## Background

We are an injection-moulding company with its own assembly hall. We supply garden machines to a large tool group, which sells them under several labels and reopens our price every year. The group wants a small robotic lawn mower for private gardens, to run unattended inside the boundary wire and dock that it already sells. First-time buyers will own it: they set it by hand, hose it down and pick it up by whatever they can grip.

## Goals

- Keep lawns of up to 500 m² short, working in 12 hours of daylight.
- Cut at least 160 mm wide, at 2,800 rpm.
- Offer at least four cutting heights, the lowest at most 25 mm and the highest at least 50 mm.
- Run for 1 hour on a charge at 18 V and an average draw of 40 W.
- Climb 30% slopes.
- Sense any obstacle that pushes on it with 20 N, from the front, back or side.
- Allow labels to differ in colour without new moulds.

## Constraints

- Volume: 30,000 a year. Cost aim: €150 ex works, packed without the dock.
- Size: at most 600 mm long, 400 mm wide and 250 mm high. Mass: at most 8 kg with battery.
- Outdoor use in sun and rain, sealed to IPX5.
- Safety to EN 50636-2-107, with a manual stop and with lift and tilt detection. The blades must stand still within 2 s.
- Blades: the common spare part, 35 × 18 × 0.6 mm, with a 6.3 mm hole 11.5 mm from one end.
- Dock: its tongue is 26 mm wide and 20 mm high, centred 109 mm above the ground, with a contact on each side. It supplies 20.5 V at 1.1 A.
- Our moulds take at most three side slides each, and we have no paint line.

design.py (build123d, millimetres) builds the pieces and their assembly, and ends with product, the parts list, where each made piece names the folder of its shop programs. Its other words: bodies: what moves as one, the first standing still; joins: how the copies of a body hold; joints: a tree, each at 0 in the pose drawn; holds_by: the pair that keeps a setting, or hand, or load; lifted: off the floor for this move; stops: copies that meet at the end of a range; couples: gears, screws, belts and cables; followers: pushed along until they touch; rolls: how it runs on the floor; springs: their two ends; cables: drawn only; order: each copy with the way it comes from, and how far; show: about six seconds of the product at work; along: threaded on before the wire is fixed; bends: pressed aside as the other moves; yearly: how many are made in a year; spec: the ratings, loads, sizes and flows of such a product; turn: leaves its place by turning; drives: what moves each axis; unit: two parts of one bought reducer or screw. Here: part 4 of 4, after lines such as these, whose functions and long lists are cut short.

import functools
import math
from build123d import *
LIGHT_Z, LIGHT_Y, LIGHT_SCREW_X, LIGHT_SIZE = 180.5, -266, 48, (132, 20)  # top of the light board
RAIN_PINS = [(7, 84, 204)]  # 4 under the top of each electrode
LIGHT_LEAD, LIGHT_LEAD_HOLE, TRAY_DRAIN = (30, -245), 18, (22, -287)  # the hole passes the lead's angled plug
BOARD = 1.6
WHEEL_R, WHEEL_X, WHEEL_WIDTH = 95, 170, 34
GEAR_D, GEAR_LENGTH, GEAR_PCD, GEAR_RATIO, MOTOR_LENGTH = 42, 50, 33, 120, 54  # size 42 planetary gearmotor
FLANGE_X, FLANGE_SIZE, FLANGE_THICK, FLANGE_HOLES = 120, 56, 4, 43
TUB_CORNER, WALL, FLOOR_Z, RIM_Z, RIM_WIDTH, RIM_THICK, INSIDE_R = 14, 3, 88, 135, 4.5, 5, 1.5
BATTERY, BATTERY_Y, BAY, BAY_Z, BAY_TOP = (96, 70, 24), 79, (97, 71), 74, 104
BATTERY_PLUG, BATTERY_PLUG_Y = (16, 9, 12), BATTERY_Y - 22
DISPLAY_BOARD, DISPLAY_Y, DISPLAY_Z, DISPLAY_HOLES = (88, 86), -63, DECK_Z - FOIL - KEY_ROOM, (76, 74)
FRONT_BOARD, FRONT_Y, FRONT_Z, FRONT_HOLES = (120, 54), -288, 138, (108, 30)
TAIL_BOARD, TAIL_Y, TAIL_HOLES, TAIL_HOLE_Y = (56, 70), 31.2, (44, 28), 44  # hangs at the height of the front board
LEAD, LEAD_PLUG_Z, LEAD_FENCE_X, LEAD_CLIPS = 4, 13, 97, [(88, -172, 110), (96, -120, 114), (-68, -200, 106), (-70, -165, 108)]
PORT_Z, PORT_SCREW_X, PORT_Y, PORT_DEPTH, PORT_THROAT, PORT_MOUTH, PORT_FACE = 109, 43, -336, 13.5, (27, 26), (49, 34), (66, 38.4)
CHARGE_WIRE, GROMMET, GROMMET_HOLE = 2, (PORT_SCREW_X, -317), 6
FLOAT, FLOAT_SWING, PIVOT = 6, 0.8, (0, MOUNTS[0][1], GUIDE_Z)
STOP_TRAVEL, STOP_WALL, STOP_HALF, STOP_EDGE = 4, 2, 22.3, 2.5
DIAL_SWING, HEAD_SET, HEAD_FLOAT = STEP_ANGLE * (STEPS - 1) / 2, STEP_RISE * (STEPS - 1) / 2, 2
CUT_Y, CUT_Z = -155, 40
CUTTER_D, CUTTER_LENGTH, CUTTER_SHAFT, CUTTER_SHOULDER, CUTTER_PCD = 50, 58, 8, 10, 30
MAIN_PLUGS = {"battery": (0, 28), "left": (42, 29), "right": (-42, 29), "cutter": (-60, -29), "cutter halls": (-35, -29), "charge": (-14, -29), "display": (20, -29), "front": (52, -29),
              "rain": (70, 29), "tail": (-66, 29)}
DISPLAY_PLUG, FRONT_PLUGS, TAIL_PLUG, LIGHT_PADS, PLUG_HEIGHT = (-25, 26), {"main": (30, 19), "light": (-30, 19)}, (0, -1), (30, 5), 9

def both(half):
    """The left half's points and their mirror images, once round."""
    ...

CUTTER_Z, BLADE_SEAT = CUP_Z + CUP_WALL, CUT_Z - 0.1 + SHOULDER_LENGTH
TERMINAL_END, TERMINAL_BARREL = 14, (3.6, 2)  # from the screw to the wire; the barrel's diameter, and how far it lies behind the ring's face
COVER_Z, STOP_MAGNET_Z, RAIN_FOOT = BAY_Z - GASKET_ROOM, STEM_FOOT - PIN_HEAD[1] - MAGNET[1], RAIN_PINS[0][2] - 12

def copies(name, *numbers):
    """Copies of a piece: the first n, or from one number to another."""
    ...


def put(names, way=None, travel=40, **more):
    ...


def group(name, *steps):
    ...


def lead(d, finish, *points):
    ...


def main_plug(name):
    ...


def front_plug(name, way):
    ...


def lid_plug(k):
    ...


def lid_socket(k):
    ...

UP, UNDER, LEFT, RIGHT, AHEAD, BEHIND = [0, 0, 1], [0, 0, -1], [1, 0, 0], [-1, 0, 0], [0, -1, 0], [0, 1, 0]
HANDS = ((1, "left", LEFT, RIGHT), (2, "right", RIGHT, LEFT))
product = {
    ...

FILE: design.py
    "drives": [*({"joint": f"{hand} wheel", "by": [f"Wheel motor-{k}", f"Wheel rotor-{k}"], "rated": 2.5, "peak": 4.5, "speed": 200, "brake": False} for k, hand, _, _ in HANDS),
               {"joint": "cutter", "by": ["Cutter motor-1", "Cutter rotor-1"], "rated": 0.15, "peak": 0.22, "speed": 16800, "brake": False}],
    "rolls": {"along": AHEAD, "wheels": [["left wheel", "Tyre-1"], ["right wheel", "Tyre-2"], ["caster wheel", *copies("Caster half", 2)]]},
    # Rails: VBAT 15 to 20.5 V, 8 A peak, from the battery through the main board's fuse; VMOTOR 7.6 A peak from VBAT through the motor switch; +5V 1 A from the step-down converter,
    # which the battery or the dock feeds; +3V3 0.3 A from its regulator.
    # On and off: the first key, or the dock's voltage, starts the converter, and the controller holds it on until that key is pressed again. Switched off, the mower draws about 50 microamps.
    # Charging: 20.5 V 1.1 A from the two contacts, by two 0.5 mm2 wires, a fuse, a switch and a diode, to VBAT. The wires pass their grommets before they go into the plug's housing.
    # Left and right wheel motor (1.7 A peak): a bridge chip each on the main board; one lead of 8 x 0.14 mm2 each with three phases, +5V, ground and three Hall signals.
    # Cutter motor (2.9 A rated, 4.2 A peak): a gate driver and six MOSFETs on the main board; a phase lead of 3 x 0.5 mm2 and a Hall lead of 5 x 0.14 mm2.
    # Stop button: two closed-circuit Hall switches on the tail board, by the tail lead. Either clears a latch, which brakes all three bridges at once and opens the motor switch 3 s later.
    # Shell pushed fore or aft: two linear Hall sensors on the tail board, by the same lead. Keys, digits and radio: display board, by the display lead.
    # Wire coils, lift switch and two bump sensors: sensor board, by the front lead. Headlight: 5 V 0.1 A from a fused switch on the sensor board, by the light lead.
    # Rain electrodes: rain lead. Tilt sensor and buzzer: main board. The leads of battery, lid and shell are long enough to be plugged with these held just off their seats.
    "cables": [
        lead(5, "red rubber", ("chassis", (0, BATTERY_PLUG_Y + BATTERY_PLUG[1] / 2, BAY_TOP + 8), BEHIND), ("chassis", (-8, 86, 117), [-0.6, 0.8, 0]), ("chassis", (-36, 96, 119), RIGHT), ("chassis", (-62, 68, 124), AHEAD),
             ("chassis", (-58, 0, 130), [0.2, -1, 0.15]), ("chassis", (-22, -35, 134), LEFT), main_plug("battery")),
        *(lead(LEAD, "black rubber", ("chassis", (out[0] * (FLANGE_X - GEAR_LENGTH - MOTOR_LENGTH + 4), 0, WHEEL_R + GEAR_D / 2 - 1), UP), ("chassis", (out[0] * 32, -16, 131), [out[0] * 0.5, -0.8, 0]), main_plug(hand)) for _, hand, out, _ in HANDS),
        *(lead(d, finish, ("head", (x, CUT_Y - 13, CUTTER_Z + CUTTER_LENGTH), [1, -0.7, 1]), ("head", (10, CUT_Y - 20, CUTTER_Z + CUTTER_LENGTH + 11 + up), [0.9, 0.3, 0.35]), ("chassis", (22, CUT_Y - 1, 152 + up), [0, 1, 0.45]),
               ("chassis", (2, CUT_Y + 16, 158 + up), [-1, 0, 0.25]), ("chassis", (-34, CUT_Y + 11.6, 170.6 + up), [-0.93, 0.36, 0]), ("chassis", (-47, CUT_Y + 26 + up, 154 + up), [-0.1, 0.6, -0.8]),
               ("chassis", (MAIN_PLUGS[plug][0] / 2 - 25, CUT_Y + 46, 134), [0, 1, -0.5]), main_plug(plug))
          for d, finish, x, up, plug in ((4.8, "black rubber", -11, 0, "cutter"), (3.5, "light grey rubber", -17, 4.8, "cutter halls"))),
        lead(LEAD, "light grey rubber", ("chassis", (DISPLAY_PLUG[0], DISPLAY_Y + DISPLAY_PLUG[1], DISPLAY_Z - BOARD), UNDER), ("chassis", (-50, -40, 139), RIGHT), ("chassis", (-84, -58, 136), AHEAD),
             ("chassis", (-58, -74, 138), LEFT), ("chassis", (-8, -58, 136), LEFT), ("chassis", (20, -74, 134), AHEAD), main_plug("display")),
        lead(LEAD, "light grey rubber", ("chassis", (-TAIL_PLUG[0], TAIL_Y + TAIL_PLUG[1], FRONT_Z - BOARD - PLUG_HEIGHT), UNDER), ("chassis", (-20, 30, 112), RIGHT), ("chassis", (-72, 34, 114), RIGHT),
             ("chassis", (-94, 10, 125), AHEAD), ("chassis", (-82, -26, 130), [0.8, -0.6, 0]), main_plug("tail")),
        lead(LEAD, "light grey rubber", front_plug("main", UNDER), ("chassis", (-10, -262, 107), LEFT), ("chassis", (58, -225, 106), [0.4, 1, 0]), *(("chassis", clip, BEHIND) for clip in LEAD_CLIPS[:2]),
             ("chassis", (94, -75, 128), BEHIND), ("chassis", (74, -54, 130), RIGHT), ("chassis", (53, -74, 131), AHEAD), main_plug("front")),
        *(lead(CHARGE_WIRE, finish, ("chassis", (way * PORT_SCREW_X, PORT_Y + TERMINAL_BARREL[1], PORT_Z - TERMINAL_END), UNDER), ("chassis", (way * PORT_SCREW_X, PORT_Y + TERMINAL_BARREL[1], FLOOR_Z - 2), UNDER),
               ("chassis", (way * GROMMET[0], (PORT_Y + TERMINAL_BARREL[1] + GROMMET[1]) / 2, FLOOR_Z - 10), BEHIND), ("chassis", (way * GROMMET[0], GROMMET[1], FLOOR_Z - 2), UP),
               ("chassis", (way * GROMMET[0], GROMMET[1], FLOOR_Z + 9), UP), ("chassis", (way * 28, -298, 108), [-way * 0.6, 0.8, 0]), ("chassis", (way - 30, -262, 104), [-1, 0.6, 0]))
          for way, finish in ((1, "red rubber"), (-1, "black rubber"))),
        lead(LEAD, "black rubber", ("chassis", (-30, -262, 104), [-1, 0.6, 0]), *(("chassis", clip, BEHIND) for clip in LEAD_CLIPS[2:]), ("chassis", (-62, -125, 120), [0.4, 1, 0.2]), ("chassis", (-33, -106, 130), [1, 0.5, 0]), main_plug("charge")),
        lead(3, "black rubber", ("shell", (LIGHT_PADS[0], LIGHT_Y + LIGHT_PADS[1], LIGHT_Z + 2), BEHIND), ("shell", (*LIGHT_LEAD, 173), [0.1, 0.5, -1]), ("chassis", (44, -226, 158), [0.8, 0.6, -0.2]), ("chassis", (69, -190, 151), BEHIND),
             ("chassis", (69, -125, 151), BEHIND), ("chassis", (80, -113, 151), LEFT), ("chassis", (91, -125, 151), AHEAD), ("chassis", (89, -195, 152), AHEAD), lid_plug(0)),
        lead(3, "black rubber", lid_socket(0), ("chassis", (42, -253, 115), AHEAD), front_plug("light", UP)),
        *(lead(1.6, "blue rubber", ("shell", (x, y, RAIN_FOOT - 5), UNDER), ("shell", (24, y - 4 + x / 7, RAIN_FOOT - 14), [0.9, -0.4, 0])) for x, y, _ in both(RAIN_PINS)),
        lead(3, "blue rubber", ("shell", (24, RAIN_PINS[0][1] - 4, RAIN_FOOT - 14), [0.9, -0.4, 0]), ("chassis", (64, 52, 170), [0.2, -1, -0.3]), ("chassis", (69, 15, 152), AHEAD), ("chassis", (69, -20, 151), AHEAD),
             ("chassis", (80, -32, 151), LEFT), ("chassis", (91, -20, 151), BEHIND), ("chassis", (88, 32, 153), BEHIND), lid_plug(1)),
        lead(3, "blue rubber", lid_socket(1), ("chassis", (54, 78, 123), LEFT), ("chassis", (68, 56, 124), AHEAD), ("chassis", (54, 22, 128), AHEAD), ("chassis", (68, -18, 128), AHEAD), main_plug("rain")),
    ],
    "order": [
        put("Tub-1"), put("Height cam-1", UP, 70), put("Detent spring-1", UP), put("Detent screw-1", UP),

        group("head", put("Motor cup-1"), put("Cutter O ring-1", UP, 90), put(["Cutter motor-1", "Cutter rotor-1"], UP, 95), put(copies("Cutter motor screw", 4), UNDER), put("Cutter hub-1", UNDER),
              put("Hub washer-1", UNDER), put("Hub screw-1", UNDER), put("Hub set screw-1", RIGHT)),
        put("@head", UP, 130), group("boot", put("Bellows-1"), put("Bellows ring-1", UP)), put("@boot", UNDER, 70), put("Blade guard-1", UNDER), put(copies("Guard screw", 4), UNDER),
        group("disc", put("Cutter disc-1"), put(copies("Blade insert", 3), UNDER), put(copies("Blade", 3), UNDER), put(copies("Blade screw", 3), UNDER)),
        put("@disc", UNDER), put(copies("Disc screw", 3), UNDER),
        # each gearbox takes its bearings while its back is open to the anvil, and is then closed by its motor
        *(step for k, hand, out, back in HANDS for step in (
            group(f"{hand} drive", put([f"Gearbox-{k}", f"Gearbox output-{k}"]),
                  *(put([f"Bearing outer ring-{n}", f"Bearing inner ring-{n}"], out, 60) for n in (2 * k, 2 * k - 1)), put([f"Wheel motor-{k}", f"Wheel rotor-{k}"], back),
                  put(f"Gearbox O ring-{k}", out, 50), put(f"Drive flange-{k}", out, 50),
                  put(copies("Gearbox sealing washer", 4 * k - 3, 4 * k), out), put(copies("Gearbox screw", 4 * k - 3, 4 * k), out), put(f"Shaft seal-{k}", out, 45), put(f"Flange O ring-{k}", back, 115)),
            put(f"@{hand} drive", out, 115), put(copies("Flange screw", 4 * k - 3, 4 * k), out))),
        group("caster", put("Caster fork-1"), put("Caster stem-1", UNDER, 70), put("Thrust washer-1", UP, 50), put("Caster bush-1", UP, 50), put("Caster clip-1", RIGHT, 20), put("Lift magnet-1", UP),
              group("caster wheel", put("Caster half-1"), put("Caster half-2", RIGHT)), put("@caster wheel", UNDER, 60), put("Caster axle-1", RIGHT, 80), put("Caster clip-2", UP, 20)),
        put("@caster", UNDER, 60), put(copies("Bush screw", 2), UNDER),
        put("Main board-1", UP), put(copies("Main board screw", 6), UP), put(copies("Grommet", 2), UNDER, 20),
        put(copies("Ring terminal", 2), AHEAD), put(copies("Charging contact", 2), AHEAD), put("Charging socket-1", AHEAD), put(copies("Socket screw", 2), AHEAD),
        group("lid", put("Lid-1"), put("Display window-1", UP), put(["Keypad foil-1", "Vent membrane-1", "Spindle O ring-1", *copies("Stem O ring", 2), *copies("Socket O ring", 2)], UP),
              put(copies("Lead socket", 2), UP), put(copies("Socket nut", 2), UNDER), put(copies("Stem bush", 2), UNDER), put(copies("Stop stem", 2), UNDER, 90),
              put("Deck cover-1", UP), put(copies("Spring shim", 2), UP), put(copies("Stop spring", 2), UP), put("Stop button-1", UP), put(copies("Stop magnet", 2), UNDER),
              put("Dial spindle-1", UNDER, 75), put("Height dial-1", UP), put("Dial sealing washer-1", UNDER, 75), put("Dial screw-1", UNDER, 75),
              put(["Display board-1", "Sensor board-1", "Tail board-1"], UNDER, 55), put(copies("Lid board screw", 12), UNDER, 55)),
        put("Lid seal-1", UP), put("@lid", UP, 50), put(copies("Lid screw", 16), UP),
        *(step for k in range(1, 5) for step in (
            group(f"mount {k}", put(f"Mount washer-{k}"), put(f"Shell mount-{k}", UNDER), put(f"Mount foot-{k}", UNDER), put(f"Mount post-{k}", UP)), put(f"@mount {k}", UNDER, 80))),
        put(copies("Foot screw", 8), UNDER),
        group("battery", put("Battery-1"), put("Battery plug-1", UP)), put("@battery", UNDER, 60), put("Battery pad-1", UNDER),
        group("battery cover", put("Battery cover-1"), put("Battery gasket-1", UP)), put("@battery cover", UNDER), put(copies("Battery screw", 4), UNDER),
        *(step for k, hand, out, back in HANDS for step in (
            group(f"{hand} wheel", put(f"Wheel hub-{k}"), put(f"Wheel rim-{k}", out), put(f"Tyre-{k}", out)),
            put(f"@{hand} wheel", out), put(f"Wheel washer-{k}", out), put(f"Wheel screw-{k}", out), put(f"Wheel cap-{k}", out))),
        group("shell", put("Skirt-1"), put(["Bump magnet-1", "Tail magnet-1", *copies("Shell buffer", 2)], UNDER),
              group("surround", put("Surround-1"), put("Headlight lens-1", path=[[0, 8, 0], [0, 0, -30]]), put("Light board-1", UNDER), put(copies("Light board screw", 2), UNDER)),
              put("@surround", UP), put(copies("Surround screw", 6), UNDER, 150), put("Hood-1", UP, 110),
              put("Tail panel-1", UP), put(copies("Rain electrode", 2), UP), put(copies("Panel screw", 10), UNDER, 160), put(copies("Rain terminal", 2), UNDER),
              put("Rear bumper-1", UNDER, 115), put(copies("Bumper screw", 4), UNDER, 125)),
        # the shell's two leads are plugged in while it is held over the chassis
        put(copies("Lead plug", 2), UP), put("@shell", UP, 180), put(copies("Mount screw", 4), UNDER, 110), put(copies("Mount plug", 4), UNDER),
    ],
    "show": [{"move": {"height dial": -DIAL_SWING}, "seconds": 0.8}, {"move": {"height dial": DIAL_SWING / 2}, "seconds": 0.8}, {"light": True, "seconds": 0.3},
             {"move": {"roll": 600, "cutter": 3600}, "seconds": 2.2, "steady": True}, {"move": {"shell float.slide": FLOAT}, "seconds": 0.3},
             {"move": {"roll": 400, "shell float.slide": 0, "caster.turn": 180, "cutter": 5400}, "seconds": 1.2}, {"move": {"stop button": STOP_TRAVEL}, "seconds": 0.4}],
    "spec": {"size": [360, 530, 225], "grams": 7200, "volts": 18, "watts": 40, "ip": 25, "run_hours": 1, "rpm": 2800, "use": "outdoor"},
}
